**Kick-off: dip-tube assembly machine for spray heads**

An integrator who equips packing halls for nose and throat sprays wants a floor-standing machine that presses a nozzle insert into each spray head, cuts dip tube to length and pushes it into the head. He will place it on his customers' sites, so he wants catalogue spares and no special services. We plan 40 a year.

**The work**
- Head, 6 g and 61 mm long: cap Ø16 × 8, collar Ø20 × 16, stem Ø8 × 24, tail Ø6.5 × 8 with a socket Ø4 × 7. Between cap and collar is a 5 mm gap, the pump's stroke. The pump must not be worked during assembly.
- Insert: a cup Ø4 × 5, pressed mouth first into the top of the cap.
- Tube: Ø4 soft plastic, in 9 kg coils, 188 mm inside and 584 mm outside. Cut lengths from 90 to 180 mm, changed without tools.

**Targets**
- 25 good assemblies a minute, one shift a day.
- Heads and inserts arrive loose. One fill of heads lasts half an hour; the filling edge is at most 1.1 m above the floor and the container bears 15 kg.
- Good parts drop into a Euro crate 600 × 400 × 425. A part without its insert or tube must not reach it.
- Floor space when running, crate included: 2.4 × 2.6 m. Height: 2.1 m. Mass: 500 kg.
- Supply: 230 V single phase, 560 W; shop air at 5 bar.
- Dry hall, 10 to 35 °C. Surfaces on which loose heads lie or slide must not rust or shed paint.
- Opening the guard over the tools stops the machine and vents its air. An emergency stop is at the operator's hand.
- Works cost below €35,000.

Processes and suppliers are open.

**Design reasoning**

**1. What 25 a minute means**

One part every 2.4 s. The slow step is tube feeding. Feed, cut, insertion and transfer run in sequence, so I add their strokes before choosing the number of lanes (decision 3). The forces are small: a tube should go home with 10 to 30 N, an estimate to be tested. The awkward load is the insert press, because its force would work the pump.

**2. The work lies down**

Upright heads on a dial would put jaws, cutter, guide and feed roller under the deck, in a line about 500 mm long for a 180 mm tube. With the deck at 750 mm, that line would reach down to about 250 mm, through the room for outlet, reject bin and controls. Lying down, the tube runs straight across the deck at hand height.

Fixed nest bars hold the heads and a walking beam with a 20 mm stroke lifts them 10 mm and carries them 50 mm. A servo dial would do the same for more money. With 3 kg moving, reaching 0.2 m/s within 5 mm takes 3 × 0.2² / (2 × 0.005) = 12 N; the 25 mm advance cylinder gives 245 N. The lift cylinder also gives 245 N, against less than 20 N of weight.

**3. Two lanes**

At 150 mm/s for tool strokes, 200 mm/s for the advance and 0.4 m/s for the tube, one cycle's strokes take about 2.2 s at the shortest tube, which has the longest way to its place. One lane would leave 0.2 s for all valve changes. Two lanes at 25 mm pitch leave 2.6 s of a 4.8 s cycle.

**4. One fixed cutter for every length**

A cutter that moves with the length needs a 90 mm slide and another drive. Instead the blade stays 254 mm from the collar's face. After the cut, the next tube pushes the cut one until its tip is at 40 mm, then draws back. That gives 254 − 40 = 214 mm of room, so I allow 80 to 200 mm, set on the screen. The deck's drop opening is 285 mm long; the longest finished part is 29 + 25 + 200 = 254 mm.

- **Feed:** a 16 mm cylinder pinches both tubes with 100 N on a Ø38 knurled roller. At friction 0.3 that pulls 30 N and needs 30 × 0.019 = 0.57 N m. The closed-loop stepper is rated at 0.6 N m, 1.9 N m at peak.
- **Grip:** the tubes stand 0.5 mm above their grooves. The jaw clamps each with about 90 N and holds 2 × 0.3 × 90 = 54 N, against 30 N.
- **Insertion:** a 20 mm cylinder gives 157 N for two tubes. Its 20 mm stroke covers an 8 mm gap and 7 mm of socket, with 5 mm over.

**5. A rib keeps the press off the pump**

A 32 mm cylinder gives 400 N, 200 N an insert. If the collar took it, the pump would stroke. A 3 mm rib on the head nest bar therefore stands in the 5 mm gap and backs the cap. The tongue between the two work nests, 18 mm wide, takes half of each cap's force, 200 N in all. With all of it at the top edge, 9 mm up: 200 × 9 / (18 × 3² / 6) = 67 MPa, against 235 MPa for the steel. That is the static sum: the load pulses 12.5 times a minute on a sharp root, which needs a fillet and a fatigue sum before release. The rib's other face stops the collar when the tube is pushed in. That leaves 5 − 3 = 2 mm of play, in which only the clamp's friction holds the collar. At 50 N a head, half of it borne by the stem's nest, that is 0.3 × (50 + √2 × 25) = 26 N, but a tube on its socket's floor pushes with up to 54 N, so the collar can slip. A punch still forward would hold the cap, and the pump would make a part stroke. The punches therefore press before the clamp comes down and are back before the tubes go in. Their strokes and the clamp's take 0.33 s and run beside feed and cut, which take at least 0.7 s.

Each head can then slide as a whole: its cap has 2.5 mm of room before the nozzle guide, for 2 mm of play. The cap's nest bears half of the clamp's force and holds the cap back with 0.3 × √2 × 25 = 11 N, which the pump's spring must overcome. Trials must show that the pump then stays at rest.

**6. Fill low, sort high**

The gravity magazine needs heads at 1,080 and 1,180 mm. A vibrating bowl at that height breaks the 1.1 m filling limit. So the hopper's rim is at 980 mm and a cleated belt lifts the heads.

The hopper holds about 46 litres. Half an hour is 750 heads; at twice their own 20 × 20 × 61 mm boxes they need 37 litres. If all 150 N of heads rubbed on the belt at friction 0.5, the drive would need 75 × 0.043 = 3.2 N m; it is rated at 12 N m.

Heads drop over two pairs of rails 8.6 mm apart. Those that hang by their collars slide on; air jets throw the rest on to a slide back to the hopper. A cleat passes every 1.1 s, so one hanging head from every two cleats is enough.

**7. Inserts that cannot tumble**

The inserts' bowl stands on a trolley, so it does not shake the deck. A groove in its track selects those that lie lengthwise. They fly to the press through a hose of 5.3 × 4.3 mm bore. An insert's diagonal is √(5² + 4²) = 6.4 mm, so it cannot turn over. A ball detent holds it before the punch.

**8. Air for strokes, one motor for length**

Ten linear motions have fixed ends, so they are bought cylinders with switches. Only the tube feed needs positioning. This follows from the cost aim: ten servo axes would each need a drive and a screw.

**9. Processes for 40 machines**

A €4,000 mould would add €100 to each machine in its first year, so nothing is moulded or cast to order.

- Frame and stand: 40 × 40 × 3 steel tube, with one 80 × 40 beam under the track's vibrator; sawn, welded, powder coated.
- Deck: 15 mm steel, laser cut, drilled, nickel plated. At 1.05 × 0.70 × 0.015 × 7,850 = 87 kg before openings it is by far the heaviest plate; covers are 1.5 mm sheet to save mass.
- Hopper, sorter, lanes and outlet chute: laser-cut stainless sheet, with an aluminium plate behind the vibrating track. Folds replace stiffeners, and running edges are broken by 0.2 mm.
- Nests and beams: milled steel, nickel plated like the deck. Brackets: milled aluminium, some of them black anodised.
- Punches: ejector pins, cut to length. Blade: tool steel, hardened and ground, until a trade blade replaces it.
- Guard: slotted aluminium profile and 6 mm polycarbonate.

**10. Wires, air and stopping**

Thirteen valves sit on the deck, near most of their cylinders. Screen cables run down inside the post, and a pin limits the screen's swing to 158° each way before they twist. The door's cable hangs in a slack loop. The lid switch and emergency stop open a safety relay, which drops the contactor and dumps the air. The lid needs about 8 N m to hold it; three hinges give 12.

**Bought**

Cylinders, valves, stepper, gearmotor, vibrators, bearings, rail guides, belt, punches, controls, feet, castors and boxes.

**Assembly**

1. Weld and coat the frame; fit feet, castors and electrical plate.
2. Screw the guard posts to the deck and drop in the rear pane. Fit nests, press and magazine, hang the transfer under the deck, then fit the tube stations. Line the nest bars and the feed roller's uprights up with a gauge pin and ream their dowel holes through both pieces.
3. Lower the deck on to the frame and screw it down.
4. Fit chute, reject gate, door, covers, the rest of the guard and the screen.
5. Build elevator, hopper, sorter and track on their stand. Shim the lanes into line and bolt the stand to the deck.
6. Build trolley and reels; connect, test earth and stop circuit, then load.

**Service**

The lid opens 85° over the tools. The blade comes off with two M4 screws. The reject bin slides out on the left and needs 400 mm of free floor there.

**Check against the brief**

| Target | Verdict |
|---|---|
| 25 a minute | To be tested: strokes fit, sorter yield is unproven |
| One shift a day | To be tested |
| 90 to 180 mm, no tools | Met: 80 to 200, on the screen |
| Pump not worked | To be tested: the rib takes the press force, and the punches are back before the tubes go in. A head that slips in the clamp has room to slide its 2 mm as a whole, but the pump's spring must overcome about 11 N of friction on the cap |
| Half-hour fill | Met on an estimated packing: 37 of 46 litres |
| Filling edge 1.1 m | Met: 0.98 m |
| 15 kg of heads | To be tested under load |
| Crate; no incomplete parts in it | Crate fits; four sensors and the reject gate to be tested |
| 2.4 × 2.6 × 2.1 m | Met: about 2.1 × 2.4 × 1.9 m |
| 500 kg | Met on an estimate of 400 kg; to be weighed |
| 230 V, 560 W | To be tested: main ratings add up to 90 + 100 + 60 + 15 + 120 = 385 W, before losses. The wiring allows for 2.8 A, or 644 VA, so the real power must be worked out from the data sheets; above 560 W, a drive has to be smaller |
| 5 bar | To be tested: forces are taken at 5 bar in the cylinders, and filter and lines lose some of it |
| No rust or paint under loose heads | Missed at the bin hood and the upper front rail: both are powder coated, and falling heads can touch them. The hood must be bare stainless sheet and the rail needs a stainless cover. Met elsewhere: stainless, aluminium, nickel plate, rubber and plastics. Blackened nests could rust and a painted chute could shed, so nest bars, beams and tail shelf are nickel plated like the deck, and the chute is bare stainless sheet. Screws and nuts that heads can touch in hopper, elevator, sorter and outlet chute are ordered in stainless steel |
| Loose heads and inserts, tube in 9 kg coils | Sorter, bowl and reels fitted; to be tested |
| Dry hall, 10 to 35 °C | To be tested |
| Guard and emergency stop | Fitted; to be tested |
| Catalogue spares | Met for drives, valves, controls and punches, which are 3 mm ejector pins cut to length. Missed for the blade, which is ground to our drawing: its holder must take trapezoid knife blades. They are too thin to tap, so a clamp that still passes the die has to be worked out, and the cut must be tried |
| €35,000 | Not shown: the parts list must be costed before release; air cylinders, sheet and sawn stock serve it |

**Trade-offs and open points**

- Only some 10 to 15 per cent of heads may hang at the first pass, and a few may lodge at the return baffle. Jets and shaker need tuning with real heads. If heads still lodge after tuning, the baffle's openings must be redrawn.
- The jet that turns back reversed inserts needs tuning too. This point stays open: the sensors at the press can't tell a reversed insert, so if any gets past the jet, a sensor that can must be added.
- Nests and lanes fit this head only.

**Not accepted**

Safe filling is missed: the belt is open above the hopper, and its cleats can catch a hand. It must get a fixed hood, which also roofs the mouth of the return slide, and a hopper lid whose safety switch stops it; each filling then interrupts the supply of heads. A flat sheet on the elevator's flanges would pass the cleats' tips at 100 − 83 = 17 mm, where a 20 mm collar can jam. The hood's depth therefore has to be worked out, and so do the lid's hinges and its switch's line to the safety relay. Our risk assessment must pass both before release, and the integrator's must follow on site.

**To do next**

The model that follows has no belt hood, no hopper lid and no holder for trade blades yet. Its bin hood is still painted, its upper front rail has no cover and the rib's root has no fillet. All six points hold up its release.

1. Close off the elevator where people fill it.
2. Try the order of punches, clamp and tubes with real heads.
3. Redraw the blade's holder and try the cut.
4. Change the bin hood to stainless sheet, cover the rail, and fillet the rib's root and work out its fatigue.

design.py (build123d, millimetres) builds the pieces and their assembly, and ends with product, the parts list, where each made piece names the folder of its shop programs. Its other words: bodies: what moves as one, the first standing still; joins: how the copies of a body hold; joints: a tree, each at 0 in the pose drawn; couples: gears, screws, belts and cables; springs: their two ends; cables: drawn only; order: each copy with the way it comes from, and how far; show: about six seconds of the product at work; beside: lies by the product; bends: pressed aside as the other moves; yearly: how many are made in a year; spec: the ratings, loads, sizes and flows of such a product; drives: what moves each axis; tools: tool points with their payload; tolerances: datums, sizes and fits that matter, by piece. Part 1 of 7:

FILE: design.py
"""Two-lane assembly machine: cuts dip tube to length and pushes it into spray heads."""

import math
from functools import cache

from build123d import *


# ---------------------------------------------------------------- sizes
# The work
COLLAR_D, COLLAR_L, HEAD_D, HEAD_L = 20, 16, 16, 13  # spray head, 18/410 neck
STEM_D, STEM_L, TAIL_D, TAIL_L = 8, 24, 6.5, 8
NECK_D, NECK_L, HEAD_WALL, SOCKET_L = 5.4, 5, 0.4, 7  # the gap under the cap is the pump's stroke; the tube's socket lies in the tail
DIP_TUBE_D, CUT_LENGTH = 4, 150  # the length is set on the screen, from 80 to 200
NOZZLE_D, NOZZLE_L = 4, 5  # a cup, pressed mouth first into the top of a head that sprays along its axis, as nose and throat sprays do

# Cabinet
DECK_W, DECK_D, DECK_Z, DECK_T = 1050, 700, 750, 15
EDGE_BREAK, HOLE_R, NICK_L = 0.2, 25, 20  # cut edges that a hand meets are broken, except in holes and bend reliefs up to these sizes
TUBE, TUBE_WALL, TUBE_R = 40, 3, 4
FRAME_W, FRAME_D, FRAME_FRONT, FRAME_FOOT = 1020, 660, 20, 110
FRAME_TOP, FRAME_BACK, FRAME_MID = DECK_Z - DECK_T, FRAME_FRONT + FRAME_D, FRAME_FRONT + FRAME_D / 2
BAY_X, BAY_LOW, BAY_TOP = FRAME_W / 2 - TUBE, FRAME_FOOT + TUBE, FRAME_TOP - TUBE
MULLION_X, SKIN, DOOR_GAP, DOOR_DEPTH = 45, 1.5, 3, 22
PANEL_H = BAY_TOP - BAY_LOW - 2 * DOOR_GAP
PANEL_W, DOOR_W = BAY_X + MULLION_X - TUBE / 2 - 2 * DOOR_GAP, BAY_X - MULLION_X - TUBE / 2 - 2 * DOOR_GAP
OUTLET_X, OUTLET_Z = (-446, -20), (497, 610)
LAMP_Z, BREAKER_Z, LOCK_X, LOCK_Z, LOCK_DROP = 600, 503, 415, 505, 42
PIVOT_IN, PIVOT_BACK, TAB, TAB_T = 20, 12, 30, 5
PAD_T, FOOT_T, DECK_LUG_T, FOOT_PLATE, CASTOR_IN, FLOOR_T = 8, 12, 10, 120, 70, 2
LUGS = [(s * (BAY_X - TUBE / 2), y) for s in (-1, 1) for y in (270, 490)] + [(x, FRAME_FRONT + 1.5 * TUBE) for x in (60, 410)] + [(x, FRAME_BACK - 1.5 * TUBE) for x in (-300, 30)]
BACK_PLATE_X, BACK_PLATE_W, BACK_PLATE_T, DIN_ROWS, DIN_L = 240, 360, 2, (560, 330), 340
LUG_T, LUG_L = 0.8, 18  # ring lugs of the earth wires
PANEL_HOLE = 22.3  # IEC 60947-5-1 mounting hole
RIVET_HEAD = 0.6  # what is screwed to a rivet nut stands this far off the tube
RUBBER_GRIP = 0.4  # interference of plugs and grommets
GLANDS = {"bowl": (300, 440), "hose 1": (340, 440), "hose 2": (380, 440), "shuttle": (420, 440), "blast": (460, 440), "mains": (80, 350)}  # y, z in the right cover
REAR_GLANDS = {"motor": (-40, 300), "track": (-90, 300), "air": (-250, 430), "dump": (-290, 400), "earth": (10, 300)}  # x, z in the rear cover

# Outlet chute and reject gate
CHUTE_Z, CHUTE_SLOPE, CHUTE_LIP, CHUTE_WALL = 514, 23, 32, 3
GATE_Y, GATE_Z, GATE_SHAFT, GATE_REACH, GATE_SWING = 122, 620, 12, 80, 45
EAR, EAR_ZS = 20, (8, 72)  # the walls' ears behind the outlet panel
CHUTE_BAFFLE = [(72, 91), (24, 126), (24, 175)]  # y, z: the work runs round it, a hand cannot
BIN_AT, BIN_SIZE, BIN_ROOM, HOOD_LIP, PARTITION_TOP = (-290, 265), (400, 300, 320), 10, (235, 630), 660

# Guard, of 30 x 30 profile with 6 mm slots
GUARD_X, GUARD_D, GUARD_H, PROFILE, SLOT_W, SLOT_FLOOR, PANE, PANE_IN = (-525, 395), 550, 190, 30, 6.3, 7.5, 6, 7
GUARD_TOP, RAIL_Z = DECK_Z + GUARD_H, DECK_Z + GUARD_H - PROFILE / 2
POST_XS, POST_YS = (GUARD_X[0] + PROFILE / 2, GUARD_X[1] - PROFILE / 2), (PROFILE / 2, GUARD_D - PROFILE / 2)
LONG_RAIL, SIDE_RAIL, GUARD_POST = GUARD_X[1] - GUARD_X[0] - 2 * PROFILE, GUARD_D - 2 * PROFILE, GUARD_H - PROFILE
CROSS_X, SHORT_Y, LID_X, LID_OPENS, HINGE_XS, LEAF_T = -303, 110, -308, 85, (-220, 40, 300), 3
SHORT_RAIL = CROSS_X - POST_XS[0] - PROFILE
LID_SWITCH_Y, LID_TAB = 90, (160, 10)
PANE_GAP, LANE_PANE_LAP, LEAD_HOLE = 2, 20, (-420, 300)  # round the magazine; the lane sensors' leads pass the hole

# Post and screen box
POST_AT, POST_TUBE, POST_TOP, POST_FLANGE, POST_BOLTS = (460, 630), 60, 1275, 104, 80
SWIVEL_H, SPIGOT_D, SPIGOT_T = 50, 50, 10
SPIGOT_BORE, STOP_PIN, SWIVEL_TURN = 26, (8, 12), 158
BOX_W, BOX_H, BOX_D, BOX_RIM, BOX_PLATE, BOX_PORTS = 346, 310, 120, 28, 3, 88
SCREEN, SCREEN_CUT, SCREEN_Z = (204, 145), (192, 138), 150  # 7-inch panel cut-out
BUTTON_Z, BUTTON_PITCH, LIGHT_X = 46, 58, -104
HANDLE_H, HANDLE_OUT, HANDLE_BAR, HANDLE_PITCH, HANDLE_Y = 212, 50, 20, 170, -20

# Work station: x from the collar's face, y from between the two work nests, z from the deck
COLLAR_X, WORK_Y, AXIS_H = -355, 162.5, 75
NEST_PITCH, NESTS, ADVANCE, LIFT = 25, 9, 50, 20
TUBE_YS = (-NEST_PITCH / 2, NEST_PITCH / 2)
NEST_YS = [TUBE_YS[0] + k * NEST_PITCH for k in range(NESTS)]
LANE_YS = (NEST_YS[3], NEST_YS[8])
HEAD_BAR, COLLAR_BEAM, STEM_BAR, STEM_BEAM = (-31, -17.5), (-12, -6), (1, 13), (17, 23)
RIB_T, RIB_TOP, RIB_SLOT = 3, 80, 7  # the head bar's rib, which runs between cap and collar
CAP_SEAT = HEAD_BAR[1] - RIB_T + NECK_L - HEAD_L  # where a head's top lies when its cap bears on the rib
BAR_SCREW_YS, BAR_PIN_YS, DOWEL_D, BAR_ARCH, SHELF_END = (-34, -8, 198), (-21, 213), 4, 50, -74.5
TAIL_SHELF, TAIL_FOOT, FENCE_H, FENCE_T, FENCE_FOOT = (25, 37), (-54, -31), 80, 3, 28
LIFT_X, LIFT_Y, BASE_DROP, BASE_T, BEAM_BLOCK = 4.5, 119.5, 90, 12, (90, 17.5)
RAIL_GAUGE, RAIL_L, RAIL_PITCH, BLOCK_PITCH, BLOCK_H, CARRIAGE_T = 90, 160, 40, 60, 16, 10  # size 15 miniature rail
PILLARS, BASE_Y, PUSH_Z, STOP_X, STOP_Z = [(x, y) for x in (-65, 65) for y in (-120, 82)], (-134, 92), 8, 34, 21
PLATE_T, HEAD_PLATE = 12, (-45, -33)
CLAMP_STROKE, PRESS_STROKE, INSERT_STROKE, GRIP_STROKE, CUT_STROKE, PINCH_STROKE, SHUTTLE_STROKE = 20, 16, 20, 20, 10, 10, 20
NOZZLE_GUIDE, GUIDE_HALF, GUIDE_Z, NOZZLE_COVER_T, GUIDE_PIN_SPOTS = (-43, HEAD_BAR[0]), 27, (32, 92), 5, ((-22, 52), (12, 54))
PUNCH_D, PUNCH_HEAD, PUNCH_OUT, PUNCH_FLOAT, HOLDER_T = 3, 6, 21, 0.6, 8.5
DETENT_X, DETENT_OUT, CHECK_L, CHECK_BAR = -34, 0.6, 18, (10, 52, 66)  # the ball that keeps an insert in its bore; sensors and their bar
HOSE_BORE, HOSE_WALL, HOSE_SOCKET, HOSE_YS = (NOZZLE_L + 0.3, NOZZLE_D + 0.3), 0.8, 8, (-44, 48)  # a profile hose, in which the inserts travel sideways and cannot tumble
CLAMP_SPARE, PRESS_SPARE, PINCH_SPARE = 1, 1, 1.5  # stroke left when the tool meets the work, so that the air sets the force
ESCAPE_X, ESCAPE_LOW, ESCAPE_LEDGE, ESCAPE_TOP, ESCAPE_END, ESCAPE_AXIS, ESCAPE_GROOVE = (6, 41), 93, 105, 124, 232.5, 141, 10
CARRIER_X, JAW_TIP, JAW_SEAT, JAW_W, JAW_T, JAW_GROOVE, UPPER_JAW = 91, 54, 65, 58, 10, 4.4, ((62, 222), (-22, 37))
JAW_SQUEEZE, GRIP_SPARE, JAW_EASE = 0.5, 0.25, 1  # a tube stands so far above its groove; what is left of the stroke when it is clamped, and when it is fed
JAW_SPRING, JAW_SPRING_OUT, JAW_SPRING_XS = 8, 1.2, (80, 168)
TUBE_TIP = 40  # where the feed leaves a tube's tip; the insert stroke has 5 to spare when the tube meets the socket's floor
JAW_FLOOR, FEED_LINE = AXIS_H - DIP_TUBE_D / 2, AXIS_H + 1  # the tube steps down from the die into the jaws
JAW_TOP = JAW_FLOOR + DIP_TUBE_D - JAW_SQUEEZE
GRIPPER_Y = 13  # so that its screws miss both grooves
CUT_X, BLADE_W, BLADE_T, BLADE_EDGE, BLADE_TOP, BLADE_PLAY, BLADE_BEVEL = 254, 58, 5, 80, 103, 0.05, 25
GUIDE_X, GUIDE_L, GUIDE_W, GUIDE_SPACER, GUIDE_TOP, GUIDE_COVER, GUIDE_BOLTS, GUIDE_SLEEVE = 268, 187, 48, 25, 79, 6, (22, 165), 12
FEED_X, FEED_D, PINCH_D, MOTOR_Y, FEED_REAR = 505, 38, 30, 72, 25
HOUSING_X, HOUSING_H, FEED_FRONT = (-44, 64), 72, (-35, -21)
ROLLER_ROOM, COUPLING_D, COUPLING_Y = 41, 20, (39, 63)
FEED_Z = FEED_LINE - (DIP_TUBE_D + FEED_D) / 2
EYELET_AT, EYELET_Z, INLET_AT, INLET_ZS, PIPE_D, PIPE_X = (587, -32), 78, (819, 25), (108, 138), 10, (-24, 135)
DROP_X, DROP_Y, WINDOW_X, WINDOW_Y = (-400, -115), (62, 108), (-374, -324), (172, 340)  # openings in the deck
AIR_HOLE, WIRE_HOLE, GROMMET_D = (-280, 440), (200, 420), 40
SPARE_HOLES, SPARE_D = ((10, 55), (77, 55)), 11  # in the deck, behind the front pane
MANIFOLD_AT, VALVES, VALVE_PITCH, SENSOR_BOX_AT, SENSOR_PITCH = (-150, 380), 13, 17, (90, 380), 14

# Elevator: z along the belt from the tail shaft, y square to it
TAIL_AT, BELT_SLOPE, CENTRES, ROLLER_D, SHAFT_D = (0, 1310, 555), 80, 1020, 80, 20
BELT_W, BELT_T, CLEAT_H, CLEAT_T, CLEATS, FIRST_CLEAT = 200, 3, 40, 3, 21, 12
CLEAT_BACK = 28  # a cleat's sloping back throws the next one's heads clear of the return run
LOADED_CLEATS, HEAD_GAP = range(2, 10), 0.5
BOOT_R, BOOT_W, BOOT_LIP, RUN_COVER_Y, RUN_COVER_L = 87, 206, 32, 92, 880
SIDE_X, SIDE_T, SIDE_FRONT, SIDE_BACK, SIDE_FLANGE = 107, 3, -100, 125, 33
UNIT_BOLTS, TAKE_UP = 90, 8  # UCFL204 bearing unit
GEAR_W, GEAR_R, GEAR_PILOT, GEAR_BOLTS, QUILL_D = 32, 46, 46, 54, 36  # the flat gear case, behind the left flange
WHEEL_AT, WHEEL_R, WORM_OFFSET, WORM_L = (-74, 52), 30, 30, 60  # its worm stage, down and back from the head shaft
DRIVE_D, DRIVE_L, DRIVE_OUT = 62, 112, 58  # its motor, and how far that lies off the side plate
HOPPER_Y, HOPPER_Z, HOPPER_HALF, HOPPER_RIM, HOPPER_BAND = 757, 980, 270, 17, 90
HOPPER_DEPTH = 280
STAND_Z, STAND_FRONT, STAND_HALF, LEG_Y, LEG_PAD = 80, 740, 400, 830, 6
TIE_L, TIE_HOLES, SHIM = 170, (15, 45), 2  # the stand is bolted to the deck; shims and wide holes take up the weldment's scatter
STAND_X = SIDE_X + SIDE_T + RIVET_HEAD + TUBE / 2

# Sorter, track and magazine
LANE_SLOT, LANE_RAIL, LANE_GAP, LANE_T, RAIL_T, STANDOFF_AT, BED_X = 8.6, 23, 30, 3, 2, 16.5, -10
MAGAZINE_Z, MAGAZINE_SLOPE, MAGAZINE_R, KNEE_ZS, LANE_ZS = 847, 22, 70, (1020, 990), (1180, 1080)
TRACK_Y, TRACK_Z, TRACK_GAP, MOUTH_R, VIBRATOR_Y = 700, 1005, 1, 30, 1080
VIBRATOR_L, VIBRATOR_W, VIBRATOR_H, VIBRATOR_FOOT, VIBRATOR_TOP = 300, 76, 90, 12, 14
VIBRATOR_BEAM_H = 80
FLARE, FLARE_L, LANE_STEP = 2.5, 10, 0.5  # each lane begins with a funnel, and its rails lie a step further from the collars than those before
TRACK_ROOM, PLATE_FLARE = 32, (20, 3.5)  # the track is wide enough for a head that comes in askew; the magazine's plate is bent out to take it
TRACK_HOLE = 5.8  # ISO 273 coarse for M5, as the vibrator's holes lie far apart
SORTER_Y, SORTER_Z, SORTER_W, SORTER_SLOPE, SORTER_SLOTS = 1605, 1216, 144, 28, (36, 108)
SORTER_ENDS, SORTER_DROPS, SORTER_KNEE, KNEE_R, SORTER_RAIL = (353, 455), (0, 70), 32, 50, 30  # each lane takes half of the belt's width
KNEE_GAP, KNEE_COVER, COVER_MOUTH = 31, (8, 12), 50
JET_RUN, JET_RISE = 160, 7  # up the rails and above them
RAMP_Z, RAMP_SLOPE, BRIDGE_SLOPE, BELT_RAMP_L, RAMP_LIP_L, SORTER_H = 249, 25, 25, 22, 43, 292  # the lip lies below a cleat's tip while the next one tips its load
RETURN_AT, RETURN_W, RETURN_H, RETURN_SLOPE, LINER_L, LINER_T = (-214, 1265, 982), 124, (52, 28), 20, 240, 1
SHIELD_X, SHIELD_Z, SHIELD_FOLD = (150, 284), (1076, 1190, 1245, 1205), 12  # its fold and left edge; its lower edge, and its top from left to right
TROUGH_FROM, TROUGH_W, TROUGH_SLOPE, SHAKER_AT, STAY_Y, STAY_H = 228, 32.5, 30, (150, 80), 610, 400
STAND_BACK = SORTER_Y + SORTER_W + SIDE_T + SHIM

# Trolley and bowl feeder
TROLLEY_AT, TROLLEY_W, TROLLEY_D, TROLLEY_H, TROLLEY_TUBE = (1052, 1310), 564, 420, 970, 25
TRAY_TOP, TRAY_PITCH, TRAY_T, TRAY_EDGE, TRAY_RAIL, TRAY_RAIL_UP, RAIL_END = 945, 371, 1.2, 40, 12, 16, 8
FEEDER_PLATE, BOWL_AT = (520, 360, 15), (-122, 20)
BUFFER_H, BOWL_BASE_D, BOWL_SHOULDER_D, BOWL_BASE_H, BOWL_FEET_R = 20, 230, 196, 45, 92
SPRING_ROOM, SPRING_R, SPRING_SLANT, SPRING_T, SPRING_W, SPRING_HOLES, MAGNET_GAP = 85, 72, 15, 1.5, 24, 58, 0.5
DISC_T, BOWL_D, BOWL_H, BOWL_CORNER, SPIRAL_W, SPIRAL_T, SPIRAL_PITCH, SPIRAL_TURNS, SPIRAL_OUT = 20, 280, 58, 2, 12, 2, 38, 1.25, 68
SPIRAL_LEDGE, RAMP_L, TOOLING_T, MAGNET_SHIM = 5, 57, 4, 1
SELECTOR_X, SELECTOR_W, SELECTOR_DEPTH = 6, 3.5, 1.2  # where the selector track takes over from the spiral, and its groove
WIPER_H, WIPER_UNDER, WIPER_XS = 8, 3.4, (20, 32, 36, 58)
JET_PORT_X, JET_PORT_D, JET_PORT_Z, JET_PORT_TURN, JET_NOTCH = 38, 1.5, 1.5, 45, 2.5
NOZZLE_RAIL_L, NOZZLE_GROOVE, NOZZLE_RAIL_Z, NOZZLE_FLOOR = 116, NOZZLE_D + 0.5, 179, 42
NOZZLE_RAIL_H = NOZZLE_FLOOR + NOZZLE_GROOVE
RAIL_MOUTH = NOZZLE_L + 1  # left open, so that an insert has stepped down before the cover begins
SMALL_VIBRATOR_L, SMALL_VIBRATOR_W, SMALL_VIBRATOR_H = 84, 50, 48
FALL_RUN, FALL_DROP, FALL_SLOPE, FALL_R, FALL_T, FALL_SIDES = 76, 117, 75, 25, 12, (-11, 6)  # the chute from the rail down to the shuttle
HAND_OVER = 0.3  # from rail to chute to shuttle, each way is so much wider and lower than the one before
LEG_X, LEG_SHOULDER, LEG_YS, LEG_HOLES = (10, 97), 72, (-37, 110), ((22, 50), (22, 77))  # the shuttle table's legs; screws at their top and foot
CONTROLLER_AT, CONTROLLER_W = (78, -160), 108

# Tube reels and crate
REELS = ((1085, 454), (1060, -190))
REEL_BASE_D, REEL_BASE_T, SPINDLE_H, HUB_H, PAN_D, PAN_T = 360, 10, 60, 60, 440, 3
REEL_FOOT_R, FEET_A_REEL = 162, 6
RIM_R, RIM_Z, RIM_ROD, STRUTS, STRUT_R = 305, 335, 10, 6, 210
CAGE_BARS, CAGE_ROD, CAGE_FOOT_R, CAGE_R, CAGE_Z, CAGE_RING = 10, 12, 84, 66, 560, 8
ARM_ROD, ARM_R, ARM_Z, ARM_BENDS, ARM_TURN, ARM_FOOT, EYE_R, EYE_ROD = 12, 335, 775, (40, 295), 10, 110, 20, 5
ARM_SOCKET, ARM_SOCKET_L = 24, 60
PAN_Z = BUFFER_H + REEL_BASE_T + SPINDLE_H + HUB_H
CRATE_AT, CRATE = (-362, -215), (600, 400, 425)  # Euro crate

# ---------------------------------------------------------------- features
RIGHT, LEFT, BACK, FRONT, UP, DOWN = (Vector(v) for v in ((1, 0, 0), (-1, 0, 0), (0, 1, 0), (0, -1, 0), (0, 0, 1), (0, 0, -1)))
HERE, CUT, SIDES = Location(), Mode.SUBTRACT, (-1, 1)


def sin(degrees):
    return math.sin(math.radians(degrees))


def cos(degrees):
    return math.cos(math.radians(degrees))


def tan(degrees):
    return math.tan(math.radians(degrees))


def pose(origin, z=UP, x=None):
    return Plane(origin=origin, x_dir=x, z_dir=z).location


def spot(frame, *xyz):
    return (frame * Pos(*xyz)).position


def aim(frame, way):
    return spot(frame, *way) - frame.position


def around(count, start=0):
    return [Rot(0, 0, start + k * 360 / count) for k in range(count)]


def span(size):
    """From and to; a single size lies evenly about 0."""
    return sorted(size) if isinstance(size, (tuple, list)) else [-size / 2, size / 2]


def block(x, y, z, mode=Mode.ADD):
    ends = [span(size) for size in (x, y, z)]
    with Locations(tuple((a + b) / 2 for a, b in ends)):
        Box(*(b - a for a, b in ends), mode=mode)


def boss(d, starts, way, length, mode=Mode.ADD):
    with Locations(*[pose(start, way) for start in starts]):
        Cylinder(d / 2, length, align=(Align.CENTER, Align.CENTER, Align.MIN), mode=mode)


def bore(d, starts, way, depth):
    boss(d, starts, way, depth, CUT)


def drilled(d, starts, way, depth):
    """A blind hole with the point of a 118-degree drill."""
    bore(d, starts, way, depth)
    with Locations(*[pose(Vector(start) + way * depth, way) for start in starts]):
        Cone(d / 2, 0, d / 2 / tan(59), align=(Align.CENTER, Align.CENTER, Align.MIN), mode=CUT)


def oblong(u, v, r=0):
    (u0, u1), (v0, v1) = span(u), span(v)
    return [(u0, v0, r), (u1, v0, r), (u1, v1, r), (u0, v1, r)]


def figure(outline):
    """A sketch through the corners (u, v), or (u, v, radius)."""
    with BuildSketch() as sketch:
        Polygon(*[corner[:2] for corner in outline], align=None)
        rounded = [corner for corner in outline if corner[2:] and corner[2]]
        for radius in sorted({corner[2] for corner in rounded}):
            fillet([v for v in sketch.vertices() if any(c[2] == radius and math.dist(c[:2], (v.X, v.Y)) < 1e-6 for c in rounded)], radius)
    return sketch.sketch


def plate(axis, between, outline, mode=Mode.ADD):
    """Extrudes an outline along X (corners y, z), Y (x, z), Z (x, y) or square to a plane."""
    low, high = span(between)
    plane = axis.offset(low) if isinstance(axis, Plane) else {"X": Plane.YZ.offset(low), "Y": Plane.XZ.offset(-high), "Z": Plane.XY.offset(low)}[axis]
    extrude(plane * figure(outline), amount=high - low, dir=plane.z_dir, mode=mode)


def turned(profile, mode=Mode.ADD):
    """Revolves a half section (radius, z) about Z."""
    revolve(Plane.XZ * figure(profile), Axis.Z, mode=mode)


def turn_at(path, k):
    """The ways into and out of a path's corner, and 1 where it turns left, -1 where right."""
    ways = [(Vector(b[:2]) - Vector(a[:2])).normalized() for a, b in zip(path, path[1:])]
    into, out = ways[max(k - 1, 0)], ways[min(k, len(ways) - 1)]
    return into, out, math.copysign(1, into.cross(out).Z)


def beside(path, distance):
    """The path that runs this far to the left of another."""
    corners = []
    for k, corner in enumerate(path):
        into, out, turn = turn_at(path, k)
        moved = Vector(corner[:2]) + UP.cross(into + out) * (distance / (1 + into.dot(out)))
        corners.append((moved.X, moved.Y, corner[2] - turn * distance if corner[2:] else 0))
    return corners


def band(path, near, far):
    return beside(path, near) + beside(path, far)[::-1]


def folded(path, thickness):
    """The section of a sheet that lies left of the path; bends have one thickness of inside radius unless a corner gives its own."""
    bends = [(*c[:2], (c[2] if c[2:] else thickness) + thickness * (turn_at(path, k)[2] > 0)) for k, c in enumerate(path)]
    return band([path[0], *bends[1:-1], path[-1]], 0, thickness)


def deburred(sheet, thickness, size):
    """Breaks both sides of a sheet's outline and windows; size 0 leaves it as cut."""
    if not size:
        return sheet
    broad = [face for face in sheet.faces() if 2 * face.area / sum(edge.length for edge in face.edges()) > thickness]
    rims = [edge for face in broad for wire in face.wires() if wire.length > 2 * math.pi * HOLE_R for edge in wire.edges()]
    return chamfer([edge for edge in rims if rims.count(edge) == 1 and edge.length > NICK_L], size)


def tray(width, height, depth, thickness, relief):
    """A face on y = 0 with four flanges toward +y, which stop short of the corners by relief."""
    block(width - 4 * thickness, (0, thickness), height - 4 * thickness)
    for axis, size, length in (("Z", width, height), (Plane.ZY, height, width)):
        plate(axis, length - 2 * relief, folded([(-size / 2, depth), (-size / 2, 0), (size / 2, 0), (size / 2, depth)], thickness))


def box_tube(length, width, depth):
    plate("Z", length if isinstance(length, tuple) else (0, length), oblong(width, depth, TUBE_R))
    plate("Z", length if isinstance(length, tuple) else (0, length), oblong(width - 2 * TUBE_WALL, depth - 2 * TUBE_WALL, TUBE_R - TUBE_WALL), CUT)


def square_tube(length, size=TUBE):
    box_tube(length, size, size)


def mitre(z, angle, keep):
    """Cuts a bar along Z at z; the cut rises toward +x by the angle."""
    split(bisect_by=Plane((0, 0, z), z_dir=(-sin(angle), 0, cos(angle))), keep=keep)


def hexagon(flats, z, mode=Mode.ADD):
    plate("Z", z, [(flats / math.sqrt(3) * cos(60 * k), flats / math.sqrt(3) * sin(60 * k)) for k in range(6)], mode)


# ---------------------------------------------------------------- screws and their holes
PITCH = {3: 0.5, 4: 0.7, 5: 0.8, 6: 1, 8: 1.25, 10: 1.5, 12: 1.75}
CLEARANCE = {3: 3.4, 4: 4.5, 5: 5.5, 6: 6.6, 8: 9, 10: 11, 12: 13.5}
CAP_HEAD = {3: 5.5, 4: 7, 5: 8.5, 6: 10, 8: 13, 10: 16}
COUNTERBORE = {4: 8, 5: 9.5, 6: 11}
BUTTON_HEAD = {4: 7.6, 5: 9.5, 6: 10.5, 8: 14, 10: 17.5}
KEY = {3: 2.5, 4: 3, 5: 4, 6: 5, 8: 6, 10: 8}
NUT = {4: (7, 3.2), 5: (8, 4.7), 6: (10, 5.2), 8: (13, 6.8), 10: (16, 8.4), 12: (18, 10.8)}
WASHER, TIGHT = (18, 6.4, 1.6), 0.02  # ISO 7093 M6; the interference of pressed pins and bearing rings
SORTER_WASHER, TIE_WASHER = (17, 6.4, 3), (21, 8.4, 4)  # DIN 7349 M6 and M8, over wide holes
RIVET_NUT = {5: (7, 7.9, 12.5, 5.5, 5.6), 6: (9, 9.9, 14.5, 6.5, 7.2)}  # hole, head, length, length of thread, bore of neck
STANDARD = {"Cap": "ISO4762", "Button": "ISO7380", "Countersunk": "ISO10642", "Set": "ISO4026"}
FASTENERS, DOWELS, DOWEL_L, DOWEL_SLOT = {}, [], 20, 5


def enlist(piece, places):
    """Adds copies to the fastener list and gives their names."""
    have = FASTENERS.setdefault(piece, [])
    have += places
    return [f"{piece}-{k + 1}" for k in range(len(have) - len(places), len(have))]


class Screws:
    """A pattern of like screws: where their heads seat and the way they go in, in one or more frames. grip: a nut sits so far down the shank; riveted: a rivet nut's head does; lock: set with thread lock."""

    def __init__(self, kind, d, length, way, seats, frames=HERE, grip=None, riveted=None, lock=False):
        self.kind, self.d, self.length = kind, d, length
        self.places = [frame * pose(seat, -Vector(way)) for frame in (frames if isinstance(frames, list) else [frames]) for seat in seats]
        self.names = enlist(f"{kind} screw M{d}x{length}" + ", thread lock" * lock, self.places)
        self.nuts = enlist(f"Nut M{d}", [place * Pos(0, 0, -grip) * Rot(180, 0, 0) for place in self.places]) if grip else []
        self.rivet_nuts = enlist(f"Rivet nut M{d}", [place * Pos(0, 0, -riveted - RIVET_HEAD) for place in self.places]) if riveted else []

    def seen_from(self, frame):
        return Locations(*[frame.inverse() * place for place in self.places])


def clearance(screws, frame=HERE, counterbore=0):
    """Holes for the shanks, with the countersink or counterbore of their heads."""
    with screws.seen_from(frame):
        bore(CLEARANCE[screws.d], [(0, 0, 0)], DOWN, screws.length)
        if counterbore:
            bore(COUNTERBORE[screws.d], [(0, 0, 0)], UP, counterbore)
        if screws.kind == "Countersunk":
            Cone(0, 1.12 * screws.d, 1.12 * screws.d, align=(Align.CENTER, Align.CENTER, Align.MAX), mode=CUT)


def tapped(screws, frame=HERE, through=0):
    """Threads two pitches past the tips over a drilled run-out, or right through so far from the seats."""
    pitch = PITCH[screws.d]
    with screws.seen_from(frame):
        bore(screws.d, [(0, 0, 0)], DOWN, through or screws.length + 2 * pitch)
        if not through:
            bore(screws.d - pitch, [(0, 0, 0)], DOWN, screws.length + 4 * pitch)


def rivet_holes(screws, frame=HERE):
    with screws.seen_from(frame):
        bore(RIVET_NUT[screws.d][0], [(0, 0, 0)], DOWN, screws.length)


class Pins(Screws):
    """Dowels: where they cross a joint's face, and the way into the piece that they are pressed in."""

    def __init__(self, way, spots, frame):
        self.places = [frame * pose(at, way) for at in spots]
        self.names = [f"Dowel-{len(DOWELS) + k + 1}" for k in range(len(spots))]
        DOWELS.extend(place * Pos(0, 0, -DOWEL_L / 2) for place in self.places)


def pin_seats(pins, frame):
    with pins.seen_from(frame):
        bore(DOWEL_D - TIGHT, [(0, 0, 0)], UP, DECK_T)


def pin_holes(pins, frame):
    with pins.seen_from(frame):
        drilled(DOWEL_D, [(0, 0, 0)], DOWN, DOWEL_L / 2 + 3)


def hole_and_slot(spots, way, depth):
    """A bought unit's two dowel holes: the second is a slot along the line between them."""
    first, second = (Vector(at) for at in spots)
    bore(DOWEL_D, [first], way, depth)
    with BuildSketch() as slot:
        SlotOverall(DOWEL_SLOT, DOWEL_D)
    extrude(Plane(second, x_dir=second - first, z_dir=way) * slot.sketch, amount=depth, dir=way, mode=CUT)


def thread(d, start, end, male=False, pitch=None):
    return {"male": male, "d": d, "pitch": pitch or PITCH[d], "from": list(start), "to": list(end)}


@cache
def make_screw(kind, d, length):
    r, tip = d / 2, 0.12 * min(d, 5)
    head = {"Cap": lambda: [(CAP_HEAD[d] / 2, 0), (CAP_HEAD[d] / 2, 0.9 * d), (CAP_HEAD[d] / 2 - 0.1 * d, d)],
            "Button": lambda: [(BUTTON_HEAD[d] / 2, 0), (BUTTON_HEAD[d] / 2, 0.2 * d, 0.15 * d), (0.42 * d, 0.55 * d)],
            "Countersunk": lambda: [(1.12 * d, 0)], "Set": lambda: []}[kind]()
    top = head[-1][1] if head else 0
    with BuildPart() as screw:
        turned([(0, -length), (r - tip, -length), (r, tip - length), (r, -0.62 * d * (kind == "Countersunk")), *head, (0, top)])
        hexagon(KEY[d] * {"Cap": 1, "Set": 0.6}.get(kind, 0.75), (top - 0.45 * d, top), CUT)
    return screw.part


@cache
def make_nut(d):
    with BuildPart() as nut:
        hexagon(NUT[d][0], (0, NUT[d][1]))
        Hole(d / 2)
    return nut.part


@cache
def make_rivet_nut(d):
    """Drawn before it is set; the collar that folds out behind the wall is left off"""
    hole, head, length, threaded, neck = RIVET_NUT[d]
    r, end = hole / 2 - 0.05, RIVET_HEAD - length
    with BuildPart() as nut:
        turned([(d / 2, end), (r, end), (r, 0), (head / 2, 0), (head / 2, RIVET_HEAD), (neck / 2, RIVET_HEAD), (neck / 2, end + threaded), (d / 2, end + threaded)])
    return nut.part


def fasteners(piece):
    *kind, size = piece.split(",")[0].split()
    sizes = [int(n) for n in size[1:].split("x")]
    shape = {"Nut": make_nut, "Rivet": make_rivet_nut}[kind[0]](*sizes) if len(sizes) == 1 else make_screw(kind[0], *sizes)
    return [place * shape for place in FASTENERS[piece]]


@cache
def make_ring(outside, inside, length):
    """A plain bought ring or pin: spacer, washer, bush, dowel, bearing ring."""
    with BuildPart() as ring:
        boss(outside, [(0, 0, 0)], UP, length)
        if inside:
            Hole(inside / 2)
    return ring.part


BEARINGS = {"608": (8, 12.5, 22, 7), "6202": (15, 21.4, 35, 11)}  # bore, inner ring, outside, width


def make_inner_ring(size):
    inside, ring, _, width = BEARINGS[size]
    return make_ring(ring, inside, width)


def make_outer_ring(size):
    _, ring, outside, width = BEARINGS[size]
    return make_ring(outside, ring + 0.1, width)


# ---------------------------------------------------------------- guided air cylinders
# bore: body length less stroke, gap, plate thickness, body thickness and width, plate height and width across, guide pitch and diameter, hole pitch, body screw, plate screw
GUIDED = {12: (29, 5, 8, 26, 58, 22, 56, 41, 8, 23, 4, 4), 16: (33, 5, 8, 30, 64, 25, 62, 46, 10, 24, 4, 4), 20: (37, 6, 10, 36, 83, 30, 81, 54, 12, 28, 5, 5),
          25: (37.5, 6, 10, 42, 93, 38, 91, 64, 16, 34, 5, 5), 32: (37.5, 10, 12, 48, 112, 44, 110, 78, 20, 42, 6, 5)}
AIR_BAR, FITTING = 5, 12


class Guided:
    """A guided cylinder, at the start of its stroke. Its origin is the middle of the body's front face; the plate moves along +z, the body is bolted down on +y."""

    def __init__(self, bore_d, stroke, frame=HERE, plate_at=(0, 0, 0), axis=UP, mount=BACK):
        short, self.gap, self.plate_t, self.thick, self.wide, self.plate_s, self.plate_w, self.guides, self.guide_d, self.pitch, self.body_m, self.plate_m = GUIDED[bore_d]
        self.bore, self.stroke, self.long, self.reach = bore_d, stroke, short + stroke, self.gap + self.plate_t
        self.at = frame * pose(Vector(plate_at) - axis * self.reach, axis, mount.cross(axis))
        self.holes = [(s * self.pitch / 2, -self.thick / 2, -z) for s in SIDES for z in {25: (8, self.long - 20), 32: (7, 23)}.get(bore_d, (8, self.long - 12))]
        self.rear_holes = [(s * self.pitch / 2, y, -self.long) for s in SIDES for y in (-12, 12)] if bore_d == 25 else []
        self.body_pins = [(0, self.thick / 2, -z) for z in (15, 45)] if bore_d == 20 else []
        self.plate_pins = [(0, s * 10, self.reach) for s in SIDES] if bore_d == 20 else []
        self.ports = [(0, -self.thick / 2, -z) for z in (14, self.long - 8)]

    def body_screws(self, length):
        return Screws("Cap", self.body_m, length, BACK, self.holes, self.at)

    def tool_screws(self, length, grip):
        return Screws("Cap", self.plate_m, length, DOWN, [(s * self.pitch / 2, 0, self.reach + grip) for s in SIDES], self.at, lock=True)


@cache
def make_cylinder_body(bore_d, stroke):
    unit = Guided(bore_d, stroke)
    with BuildPart() as body:
        plate("Z", (-unit.long, 0), oblong(unit.wide, unit.thick, 2))
        bore(unit.guide_d + 0.1, [(s * unit.guides / 2, 0, 0) for s in SIDES], DOWN, unit.long)
        bore(bore_d / 2 + 0.1, [(0, 0, 0)], DOWN, unit.long - 3)
        bore(CLEARANCE[unit.body_m], unit.holes, BACK, unit.thick)
        if unit.rear_holes:
            bore(unit.body_m, unit.rear_holes, UP, 12)
        if unit.body_pins:
            hole_and_slot(unit.body_pins, FRONT, DOWEL_L / 2 + 1)
        boss(9, unit.ports, FRONT, FITTING)  # flow controls with 4 mm push-in ends
        for z in (-4, 16 - unit.long):  # reed switches
            block((4 - unit.wide / 2, 9 - unit.wide / 2), (-unit.thick / 2 - 3, -unit.thick / 2), (z - 12, z))
    return body.part


@cache
def make_cylinder_slide(bore_d, stroke):
    unit = Guided(bore_d, stroke)
    with BuildPart() as slide:
        plate("Z", (unit.gap, unit.reach), oblong(unit.plate_w, unit.plate_s, 3))
        boss(unit.guide_d, [(s * unit.guides / 2, 0, unit.gap) for s in SIDES], DOWN, unit.gap + unit.long - 1)
        boss(bore_d / 2, [(0, 0, unit.gap)], DOWN, unit.gap + unit.long - 3.1)
        bore(unit.plate_m, [(s * unit.pitch / 2, 0, unit.gap) for s in SIDES], UP, unit.plate_t)
        if unit.plate_pins:
            hole_and_slot(unit.plate_pins, DOWN, unit.plate_t)
    return slide.part


# ---------------------------------------------------------------- cabinet
CORNERS = [Pos(sx * (FRAME_W - TUBE) / 2, FRAME_MID + sy * (FRAME_D - TUBE) / 2, FRAME_FOOT) * Rot(0, 0, 90 * k) for k, (sx, sy) in enumerate(((-1, -1), (1, -1), (1, 1), (-1, 1)))]
RAIL_ZS = (FRAME_FOOT + TUBE / 2, FRAME_TOP - TUBE / 2)
FRONT_RAILS = [pose((-BAY_X, FRAME_FRONT + TUBE / 2, z), RIGHT, BACK) for z in RAIL_ZS]
REAR_RAILS = [pose((-BAY_X, FRAME_BACK - TUBE / 2, z), RIGHT, BACK) for z in RAIL_ZS]
SIDE_RAILS = [pose((s * (FRAME_W - TUBE) / 2, FRAME_FRONT + TUBE, z), BACK, RIGHT * s) for s in SIDES for z in RAIL_ZS]
CABINET_FEET = [corner * Pos(0, 0, -FRAME_FOOT) for corner in CORNERS]
MULLION = Pos(MULLION_X, FRAME_FRONT + TUBE / 2, BAY_LOW)
FLOOR = Pos(0, FRAME_MID, FRAME_FOOT)
PANEL = Pos(-BAY_X + DOOR_GAP + PANEL_W / 2, FRAME_FRONT, (BAY_LOW + BAY_TOP) / 2)
DOOR = Pos(BAY_X - DOOR_GAP - DOOR_W / 2, FRAME_FRONT, (BAY_LOW + BAY_TOP) / 2)
PIVOT = Vector(DOOR.position.X - DOOR_W / 2 + PIVOT_IN, FRAME_FRONT + PIVOT_BACK, BAY_LOW)
TAB_SPOTS = [(sx * (PANEL_W / 2 + DOOR_GAP - TAB / 2 - 1), 0, sz * (PANEL_H / 2 + DOOR_GAP - TAB / 2)) for sx in SIDES for sz in SIDES]
TABS = [PANEL * pose(Vector(at) + BACK * SKIN, BACK, RIGHT) for at in TAB_SPOTS]
PIVOTS = [pose(PIVOT, UP), pose((PIVOT.X, PIVOT.Y, BAY_TOP), DOWN)]
DOOR_STOP = pose((BAY_X - TAB / 2, FRAME_FRONT + DOOR_DEPTH, LOCK_Z - 120), BACK, RIGHT)
COVER_H = RAIL_ZS[1] - RAIL_ZS[0] + 30
COVER_X, COVER_Y, BACK_PLATE_Y = FRAME_W / 2 + RIVET_HEAD, FRAME_BACK + RIVET_HEAD, FRAME_BACK - TUBE - RIVET_HEAD
SIDE_COVERS = [Pos(s * COVER_X, FRAME_MID, sum(RAIL_ZS) / 2) for s in SIDES]
REAR_COVER = Pos(0, COVER_Y, sum(RAIL_ZS) / 2)
BACK_PLATE = Pos(BACK_PLATE_X, BACK_PLATE_Y, sum(RAIL_ZS) / 2)
DIN_RAILS = [pose((BACK_PLATE_X, BACK_PLATE_Y - BACK_PLATE_T, z), FRONT, RIGHT) for z in DIN_ROWS]
DECK = Pos(0, 0, DECK_Z)
LOCK = pose((LOCK_X, FRAME_FRONT, LOCK_Z), FRONT, RIGHT)
LAMP, BREAKER = (pose((DOOR.position.X, FRAME_FRONT, z), FRONT, RIGHT) for z in (LAMP_Z, BREAKER_Z))
GLAND_PLACES = [pose((COVER_X + SKIN, y, z), RIGHT) for y, z in GLANDS.values()] + [pose((x, COVER_Y + SKIN, z), BACK) for x, z in REAR_GLANDS.values()]
AIR_UNIT = pose((-420, COVER_Y + SKIN, 520), BACK, LEFT)
PLUG = pose((650, -140, 18), BACK, RIGHT)
# name: rail, place along it, width, height, depth
DEVICES = {"Power supply": (0, -140, 40, 125, 113), "PLC": (0, -25, 150, 90, 83), "Safety relay": (0, 80, 22.5, 99, 114), "Stepper driver": (0, 130, 34, 118, 76),
           "Contactor": (1, -135, 45, 77, 86), "Speed controller": (1, -65, 60, 100, 110), "Track controller": (1, 15, 60, 100, 100), "Terminal row": (1, 110, 104, 48, 42)}
DEVICE_PLACES = {name: DIN_RAILS[row] * Pos(x, 0, 0) for name, (row, x, *_) in DEVICES.items()}

deck_screws = Screws("Countersunk", 10, 25, DOWN, [(x, y, DECK_Z) for x, y in LUGS])
panel_screws = Screws("Button", 5, 10, BACK, TAB_SPOTS, PANEL)
side_cover_screws = [Screws("Button", 5, 16, LEFT * s, [(s * (COVER_X + SKIN), FRAME_MID + y, z) for y in (-230, 0, 230) for z in RAIL_ZS], riveted=SKIN) for s in SIDES]
rear_cover_screws = Screws("Button", 5, 16, FRONT, [(x, COVER_Y + SKIN, z) for x in (-420, 0, 420) for z in RAIL_ZS], riveted=SKIN)
back_plate_screws = Screws("Button", 5, 16, BACK, [(BACK_PLATE_X + x, BACK_PLATE_Y - BACK_PLATE_T, z) for x in (-140, 140) for z in RAIL_ZS], riveted=BACK_PLATE_T)
pivot_nuts = enlist("Rivet nut M5", PIVOTS)
cabinet_foot_nuts = enlist("Nut M12", [corner * pose((0, 0, -FOOT_T), DOWN) for corner in CORNERS])
din_screws = Screws("Button", 4, 8, DOWN, [(s * (DIN_L / 2 - 10), 0, 1) for s in SIDES], DIN_RAILS, grip=1 + BACK_PLATE_T)
air_unit_screws = Screws("Button", 5, 10, DOWN, [(s * 45, 30, 2) for s in SIDES], AIR_UNIT, grip=2 + SKIN)
earth_screw = Screws("Button", 5, 10, BACK, [(40, -BACK_PLATE_T - LUG_T, -190)], BACK_PLATE, grip=BACK_PLATE_T + LUG_T)
door_earth_screw = Screws("Button", 4, 8, UP, [(-120, PIVOT_BACK, -PANEL_H / 2)], DOOR, grip=SKIN + LUG_T)
right_earth_screw = Screws("Button", 5, 10, LEFT, [(COVER_X + SKIN, 560, 260)], grip=SKIN + LUG_T)
rear_earth_screw = Screws("Button", 5, 10, FRONT, [(445, COVER_Y + SKIN, 260)], grip=SKIN + LUG_T)
deck_earth_screw = Screws("Button", 5, 10, UP, [(280, 450, FRAME_TOP - LUG_T)])
tongue_screw = Screws("Button", 5, 10, UP, [(0, 0, -TUBE - 3.5)], LOCK, lock=True)


@cache
def make_frame_post():
    with BuildPart() as post:
        square_tube(FRAME_TOP - FRAME_FOOT)
    return post.part


@cache
def make_front_rail():
    with BuildPart() as rail:
        square_tube(2 * BAY_X)
        bore(RIVET_NUT[5][0], [(PIVOT_BACK - TUBE / 2, -TUBE / 2, PIVOT.X + BAY_X)], BACK, TUBE)  # for the door's pivots
    return rail.part


@cache
def make_rear_rail():
    with BuildPart() as rail:
        square_tube(2 * BAY_X)
        rivet_holes(rear_cover_screws, REAR_RAILS[0])
        rivet_holes(back_plate_screws, REAR_RAILS[0])
    return rail.part


@cache
def make_side_rail():
    with BuildPart() as rail:
        square_tube(FRAME_D - 2 * TUBE)
        rivet_holes(side_cover_screws[0], SIDE_RAILS[0])
    return rail.part


def make_mullion():
    with BuildPart() as mullion:
        square_tube(BAY_TOP - BAY_LOW)
        bore(4.5, [(0, TUBE / 2, 60)], FRONT, TUBE_WALL)  # weld vent
    return mullion.part


@cache
def make_foot_plate():
    with BuildPart() as foot:
        plate("Z", (-FOOT_T, 0), oblong(*[(-TUBE / 2, FOOT_PLATE - TUBE / 2)] * 2, TUBE_R))
        bore(12, [(0, 0, 0), (CASTOR_IN, CASTOR_IN, 0)], DOWN, FOOT_T)
    return foot.part


@cache
def tapped_pad(size, thickness, thread_d):
    with BuildPart() as pad:
        block(size, size, (0, thickness))
        Hole(thread_d / 2)
    return pad.part


def make_deck_lug():
    return tapped_pad(TUBE, DECK_LUG_T, 10)


def make_panel_tab():
    return tapped_pad(TAB, TAB_T, 5)


def make_cabinet_floor(edge=EDGE_BREAK):
    with BuildPart() as floor:
        plate("Z", (0, FLOOR_T), oblong(2 * BAY_X - 4, FRAME_D - 2 * TUBE - 4, 3))
        bore(20, [spot(FLOOR.inverse() * corner, CASTOR_IN, CASTOR_IN, 0) for corner in CORNERS], UP, FLOOR_T)
    return deburred(floor.part, FLOOR_T, edge)


@cache
def make_levelling_foot():
    with BuildPart() as foot:
        turned([(0, 0), (30, 0), (30, 8), (12, 20), (6, 20), (6, 120), (0, 120)])
        hexagon(14, (20, 28))
    return foot.part


@cache
def make_castor():
    with BuildPart() as castor:
        boss(12, [(0, 0, 0)], UP, 15)
        boss(50, [(0, 0, 0)], DOWN, 14)
        for s in SIDES:
            plate("Y", (s * 13, s * 16), [(-18, -14), (18, -14), (32, -66, 5), (12, -66, 5)])
        boss(63, [(22, -12, -58)], BACK, 24)
        boss(10, [(22, -18, -58)], BACK, 36)
    return castor.part


def make_outlet_panel(edge=EDGE_BREAK):
    x, _, z = PANEL.position
    with BuildPart() as panel:
        tray(PANEL_W, PANEL_H, DOOR_DEPTH, SKIN, TAB + 2)
        plate("Y", (0, SKIN), oblong([v - x for v in OUTLET_X], [v - z for v in OUTLET_Z], 2), CUT)
        clearance(panel_screws, PANEL)
        clearance(ear_screws, PANEL)
    return deburred(panel.part, SKIN, edge)


def make_door(edge=EDGE_BREAK):
    x, _, z = DOOR.position
    with BuildPart() as door:
        tray(DOOR_W, PANEL_H, DOOR_DEPTH, SKIN, 3 * SKIN)
        bore(6.3, [(PIVOT.X - x, PIVOT_BACK, -PANEL_H / 2)], UP, PANEL_H)
        bore(PANEL_HOLE, [(0, 0, LAMP_Z - z), (LOCK_X - x, 0, LOCK_Z - z)], BACK, SKIN)
        clearance(door_earth_screw, DOOR)
        bore(8.3, [(LOCK_X - x, 0, LOCK_Z - LOCK_DROP - z)], BACK, SKIN)
        block(37, (0, SKIN), (BREAKER_Z - z - 23, BREAKER_Z - z + 23), CUT)
    return deburred(door.part, SKIN, edge)


@cache
def make_pivot_screw():
    with BuildPart() as screw:
        turned([(0, -12), (2.5, -12), (2.5, 0), (3, 0), (3, 5), (5, 5), (5, 9.5), (0, 9.5)])
        hexagon(3, (7, 9.5), CUT)
    return screw.part


def make_lock_body():
    with BuildPart() as lock:
        plate("Z", (0, 6), oblong(27, (-LOCK_DROP - 19, 18), 13))
        boss(22, [(0, 0, 0)], DOWN, TUBE - 4)
        boss(8, [(0, -LOCK_DROP, 0)], DOWN, 5)  # peg against turning
        bore(12.1, [(0, 0, 6)], DOWN, TUBE + 2)
        bore(17.2, [(0, 0, 6)], DOWN, 3)
        bore(12, [(0, -LOCK_DROP, 6)], DOWN, 2)
    return lock.part


def make_lock_plug():
    with BuildPart() as plug:
        turned([(0, 8), (8.5, 8), (8.5, 3), (6, 3), (6, -TUBE - 0.5), (0, -TUBE - 0.5)])
        block(8, 8, (-TUBE - 3.3, -TUBE - 0.5))
        block(2, 10, (4, 8), CUT)
        bore(5, [(0, 0, -TUBE - 3.3)], UP, 12)
    return plug.part


def make_lock_tongue():
    with BuildPart() as tongue:
        plate("Z", (-TUBE - 3.5, -TUBE - 0.5), oblong((-11, BAY_X - LOCK_X + 15), 20, 5))
        block(8.2, 8.2, (-TUBE - 4, -TUBE), CUT)
    return tongue.part


@cache
def make_panel_nut():
    with BuildPart() as nut:
        hexagon(26, (-5, 0))
        Hole(11)
    return nut.part


@cache
def make_push_button(head_d=29, head_h=11):
    """A 22 mm panel device: lamp or button."""
    with BuildPart() as button:
        turned([(0, -42), (10, -42), (10, -14), (11, -14), (11, 0), (head_d / 2, 0), (head_d / 2, 6), (12, 7), (12, head_h, 2), (0, head_h)])
    return button.part


@cache
def make_gland():
    with BuildPart() as gland:
        turned([(0, -10), (11, -10), (11, 22, 5), (0, 22)])
        hexagon(26, (0, 5))
        Hole(5)
    return gland.part


def make_breaker_bezel():
    with BuildPart() as bezel:
        plate("Z", (0, 5), oblong(48, 56, 2))
        block(36.8, 45.8, (-66, 0))
        block(32, 36, (1, 5), CUT)
        block(34, 40, (1, 3), CUT)
    return bezel.part


def make_breaker_face():
    with BuildPart() as face:
        block(32, 36, (1, 6))
        block(34, 40, (1, 3))
        for s in SIDES:
            block((s * 2, s * 13), (0, 9), (6, 13))  # toggles
    return face.part


def cover(axis, between, width, vents):
    plate(axis, between, oblong(width, COVER_H, 4))
    for k in range(vents):  # air slots
        plate(axis, between, oblong((120, 260), (120 + 16 * k, 126 + 16 * k), 2), CUT)


def make_left_cover(edge=EDGE_BREAK):
    with BuildPart() as sheet:
        cover("X", (-SKIN, 0), FRAME_D - 10, 0)
        clearance(side_cover_screws[0], SIDE_COVERS[0])
        plate("X", (-SKIN, 0), oblong([y - FRAME_MID for y in BIN_Y], [z - sum(RAIL_ZS) / 2 for z in (BIN_Z[0] - 1, BIN_Z[1] - 3)], 6), CUT)  # the reject bin is drawn out here
    return deburred(sheet.part, SKIN, edge)

def make_right_cover(edge=EDGE_BREAK):
    with BuildPart() as sheet:
        cover("X", (0, SKIN), FRAME_D - 10, 6)
        clearance(side_cover_screws[1], SIDE_COVERS[1])
        clearance(right_earth_screw, SIDE_COVERS[1])
        bore(PANEL_HOLE, [(0, y - FRAME_MID, z - sum(RAIL_ZS) / 2) for y, z in GLANDS.values()], RIGHT, SKIN)
    return deburred(sheet.part, SKIN, edge)


def make_rear_cover(edge=EDGE_BREAK):
    with BuildPart() as sheet:
        cover("Y", (0, SKIN), FRAME_W - 10, 6)
        clearance(rear_cover_screws, REAR_COVER)
        clearance(air_unit_screws, REAR_COVER)
        clearance(rear_earth_screw, REAR_COVER)
        bore(PANEL_HOLE, [(x, 0, z - sum(RAIL_ZS) / 2) for x, z in REAR_GLANDS.values()], BACK, SKIN)
    return deburred(sheet.part, SKIN, edge)


def make_air_unit():
    with BuildPart() as unit:
        block(110, (-10, 40), (0, 2))
        block((-62, 25), (-20, 20), (2, 48))  # dump valve and regulator
        boss(36, [(0, -20, 26)], FRONT, 85)  # filter bowl
        boss(28, [(0, 20, 26)], BACK, 40)  # knob
        boss(40, [(0, 0, 48)], UP, 18)  # gauge
        boss(14, [(25, 0, 26)], RIGHT, 30)  # G1/4 inlet coupling
        block((-60, -30), (-60, -20), (10, 40))  # solenoid
        clearance(air_unit_screws, AIR_UNIT)
    return unit.part


def make_mains_plug():
    with BuildPart() as plug:
        turned([(0, 0), (18, 0), (18, 20), (15, 34), (7, 42), (6, 50), (0, 50)])
        boss(4.8, [(s * 9.5, 0, 0) for s in SIDES], DOWN, 19)  # CEE 7/7
    return plug.part


@cache
def make_earth_lug():
    with BuildPart() as lug:
        boss(9, [(0, 0, 0)], UP, LUG_T)
        block((0, LUG_L), 4, (0, LUG_T))
        boss(4, [(LUG_L, 0, 2.2)], LEFT, 10)  # crimp barrel
        bore(5.3, [(0, 0, 0)], UP, LUG_T)
    return lug.part


def make_back_plate(edge=EDGE_BREAK):
    with BuildPart() as sheet:
        plate("Y", (-BACK_PLATE_T, 0), oblong(BACK_PLATE_W, COVER_H - 6, 4))
        clearance(back_plate_screws, BACK_PLATE)
        clearance(din_screws, BACK_PLATE)
        clearance(earth_screw, BACK_PLATE)
    return deburred(sheet.part, BACK_PLATE_T, edge)


@cache
def make_din_rail():
    with BuildPart() as rail:  # EN 60715, 35 x 7.5
        plate("X", DIN_L, band([(-17.5, 6.5), (-13.5, 6.5), (-13.5, 0), (13.5, 0), (13.5, 6.5), (17.5, 6.5)], 0, 1))
        clearance(din_screws, DIN_RAILS[0])
    return rail.part


def make_device(name):
    width, height, depth = DEVICES[name][2:]
    with BuildPart() as device:
        block(width, height, (4, depth - 14))
        block(width, height - 28, (depth - 14, depth))  # terminals lie on the steps above and below
        block(width, 35, (6.4, 7.5), CUT)  # the clip's hooks reach behind the rail's lips
        block(width, 31, (4, 6.4), CUT)
    return device.part


# ---------------------------------------------------------------- outlet chute and reject gate
CHUTE = Pos(sum(OUTLET_X) / 2, FRAME_FRONT, CHUTE_Z)
CHUTE_W = OUTLET_X[1] - OUTLET_X[0] - 2 * CHUTE_WALL
CHUTE_H, CHUTE_BACK = FRAME_TOP - CHUTE_Z, GATE_Y - FRAME_FRONT
GATE = pose((OUTLET_X[1], GATE_Y, GATE_Z), LEFT, UP)
GATE_L, GATE_FLAT, FLAP_T, FLAP_HOLES = OUTLET_X[1] - OUTLET_X[0] + 8, 4.5, 2, (50, 213, 376)
FLAP_END = CHUTE_W + CHUTE_WALL - 1.5  # the flap keeps the bush in its wall
BIN = Pos(*BIN_AT, BAY_LOW + FLOOR_T)
BIN_Y, BIN_Z = [BIN_AT[1] + s * (BIN_SIZE[1] / 2 + BIN_ROOM) for s in SIDES], (BIN.position.Z, BIN.position.Z + BIN_SIZE[2] + 2 * BIN_ROOM)

chute_screws = Screws("Cap", 5, 12, UP, [(s * (CHUTE_W / 2 + 16), y, CHUTE_H - CHUTE_WALL) for s in SIDES for y in (56, 108)], CHUTE)
ear_screws = Screws("Button", 4, 8, BACK, [(s * (CHUTE_W / 2 + 13), 0, z) for s in SIDES for z in EAR_ZS], CHUTE)
actuator_screws = Screws("Button", 5, 10, DOWN, [(s * 17, 0, CHUTE_WALL) for s in SIDES], GATE)
flap_screws = Screws("Button", 4, 8, FRONT, [(0, GATE_FLAT + FLAP_T, z) for z in FLAP_HOLES], GATE, lock=True)
gate_set_screw = Screws("Set", 4, 4, LEFT, [(6.5, 0, 12)], GATE, lock=True)


def make_chute_floor(edge=EDGE_BREAK):
    with BuildPart() as floor:
        plate("X", CHUTE_W, folded([(CHUTE_BACK, GATE_Z - CHUTE_Z - 24), (CHUTE_BACK, CHUTE_BACK * tan(CHUTE_SLOPE)), (-CHUTE_LIP, -CHUTE_LIP * tan(CHUTE_SLOPE))], SKIN))
    return deburred(floor.part, SKIN, edge)


def chute_wall(side):
    inner, front, back = side * CHUTE_W / 2, TUBE + 4, CHUTE_BACK + 30
    path = [(inner, CHUTE_H - 20), (inner, CHUTE_H), (inner + side * (CHUTE_WALL + 20), CHUTE_H)]
    plate("Y", (front, back), folded(path[::-side], CHUTE_WALL))
    plate("X", (inner, inner + side * CHUTE_WALL), [(8, -6), (back, CHUTE_BACK * tan(CHUTE_SLOPE) - 6), (back, CHUTE_H - 20), (front, CHUTE_H - 20), (front, CHUTE_H - TUBE - 6, 3), (8, CHUTE_H - TUBE - 6)])
    plate("Z", (-6, EAR_ZS[1] + 20), folded([(inner, 8), (inner, SKIN), (inner + side * EAR, SKIN)][::side], CHUTE_WALL))
    clearance(chute_screws, CHUTE)
    tapped(ear_screws, CHUTE, through=SKIN + CHUTE_WALL)
    bore(GATE_SHAFT + 2, [(inner, CHUTE_BACK, GATE_Z - CHUTE_Z)], RIGHT * side, CHUTE_WALL)


def make_left_chute_wall():
    with BuildPart() as wall:
        chute_wall(-1)
    return wall.part


def make_right_chute_wall():
    with BuildPart() as wall:
        chute_wall(1)
        clearance(actuator_screws, CHUTE)
    return wall.part


def make_chute_baffle(edge=EDGE_BREAK):
    with BuildPart() as baffle:
        plate("X", CHUTE_W, folded(CHUTE_BAFFLE, SKIN))
    return deburred(baffle.part, SKIN, edge)


def make_partition(edge=EDGE_BREAK):
    """Parts the reject bin from the electrical bay."""
    with BuildPart() as wall:
        plate("X", (MULLION_X, MULLION_X + FLOOR_T), [(FRAME_FRONT + TUBE, FRAME_FOOT + FLOOR_T), (BIN_Y[1] + 20, FRAME_FOOT + FLOOR_T), (BIN_Y[1] + 20, PARTITION_TOP, 10), (FRAME_FRONT + TUBE, PARTITION_TOP)])
    return deburred(wall.part, FLOOR_T, edge)


def make_bin_shelf(edge=EDGE_BREAK):
    with BuildPart() as shelf:
        plate("Z", (BAY_LOW, BIN_Z[0]), oblong((5 - FRAME_W / 2, MULLION_X), (FRAME_FRONT + TUBE + 6, BIN_Y[1] + 10), 2))
    return deburred(shelf.part, FLOOR_T, edge)
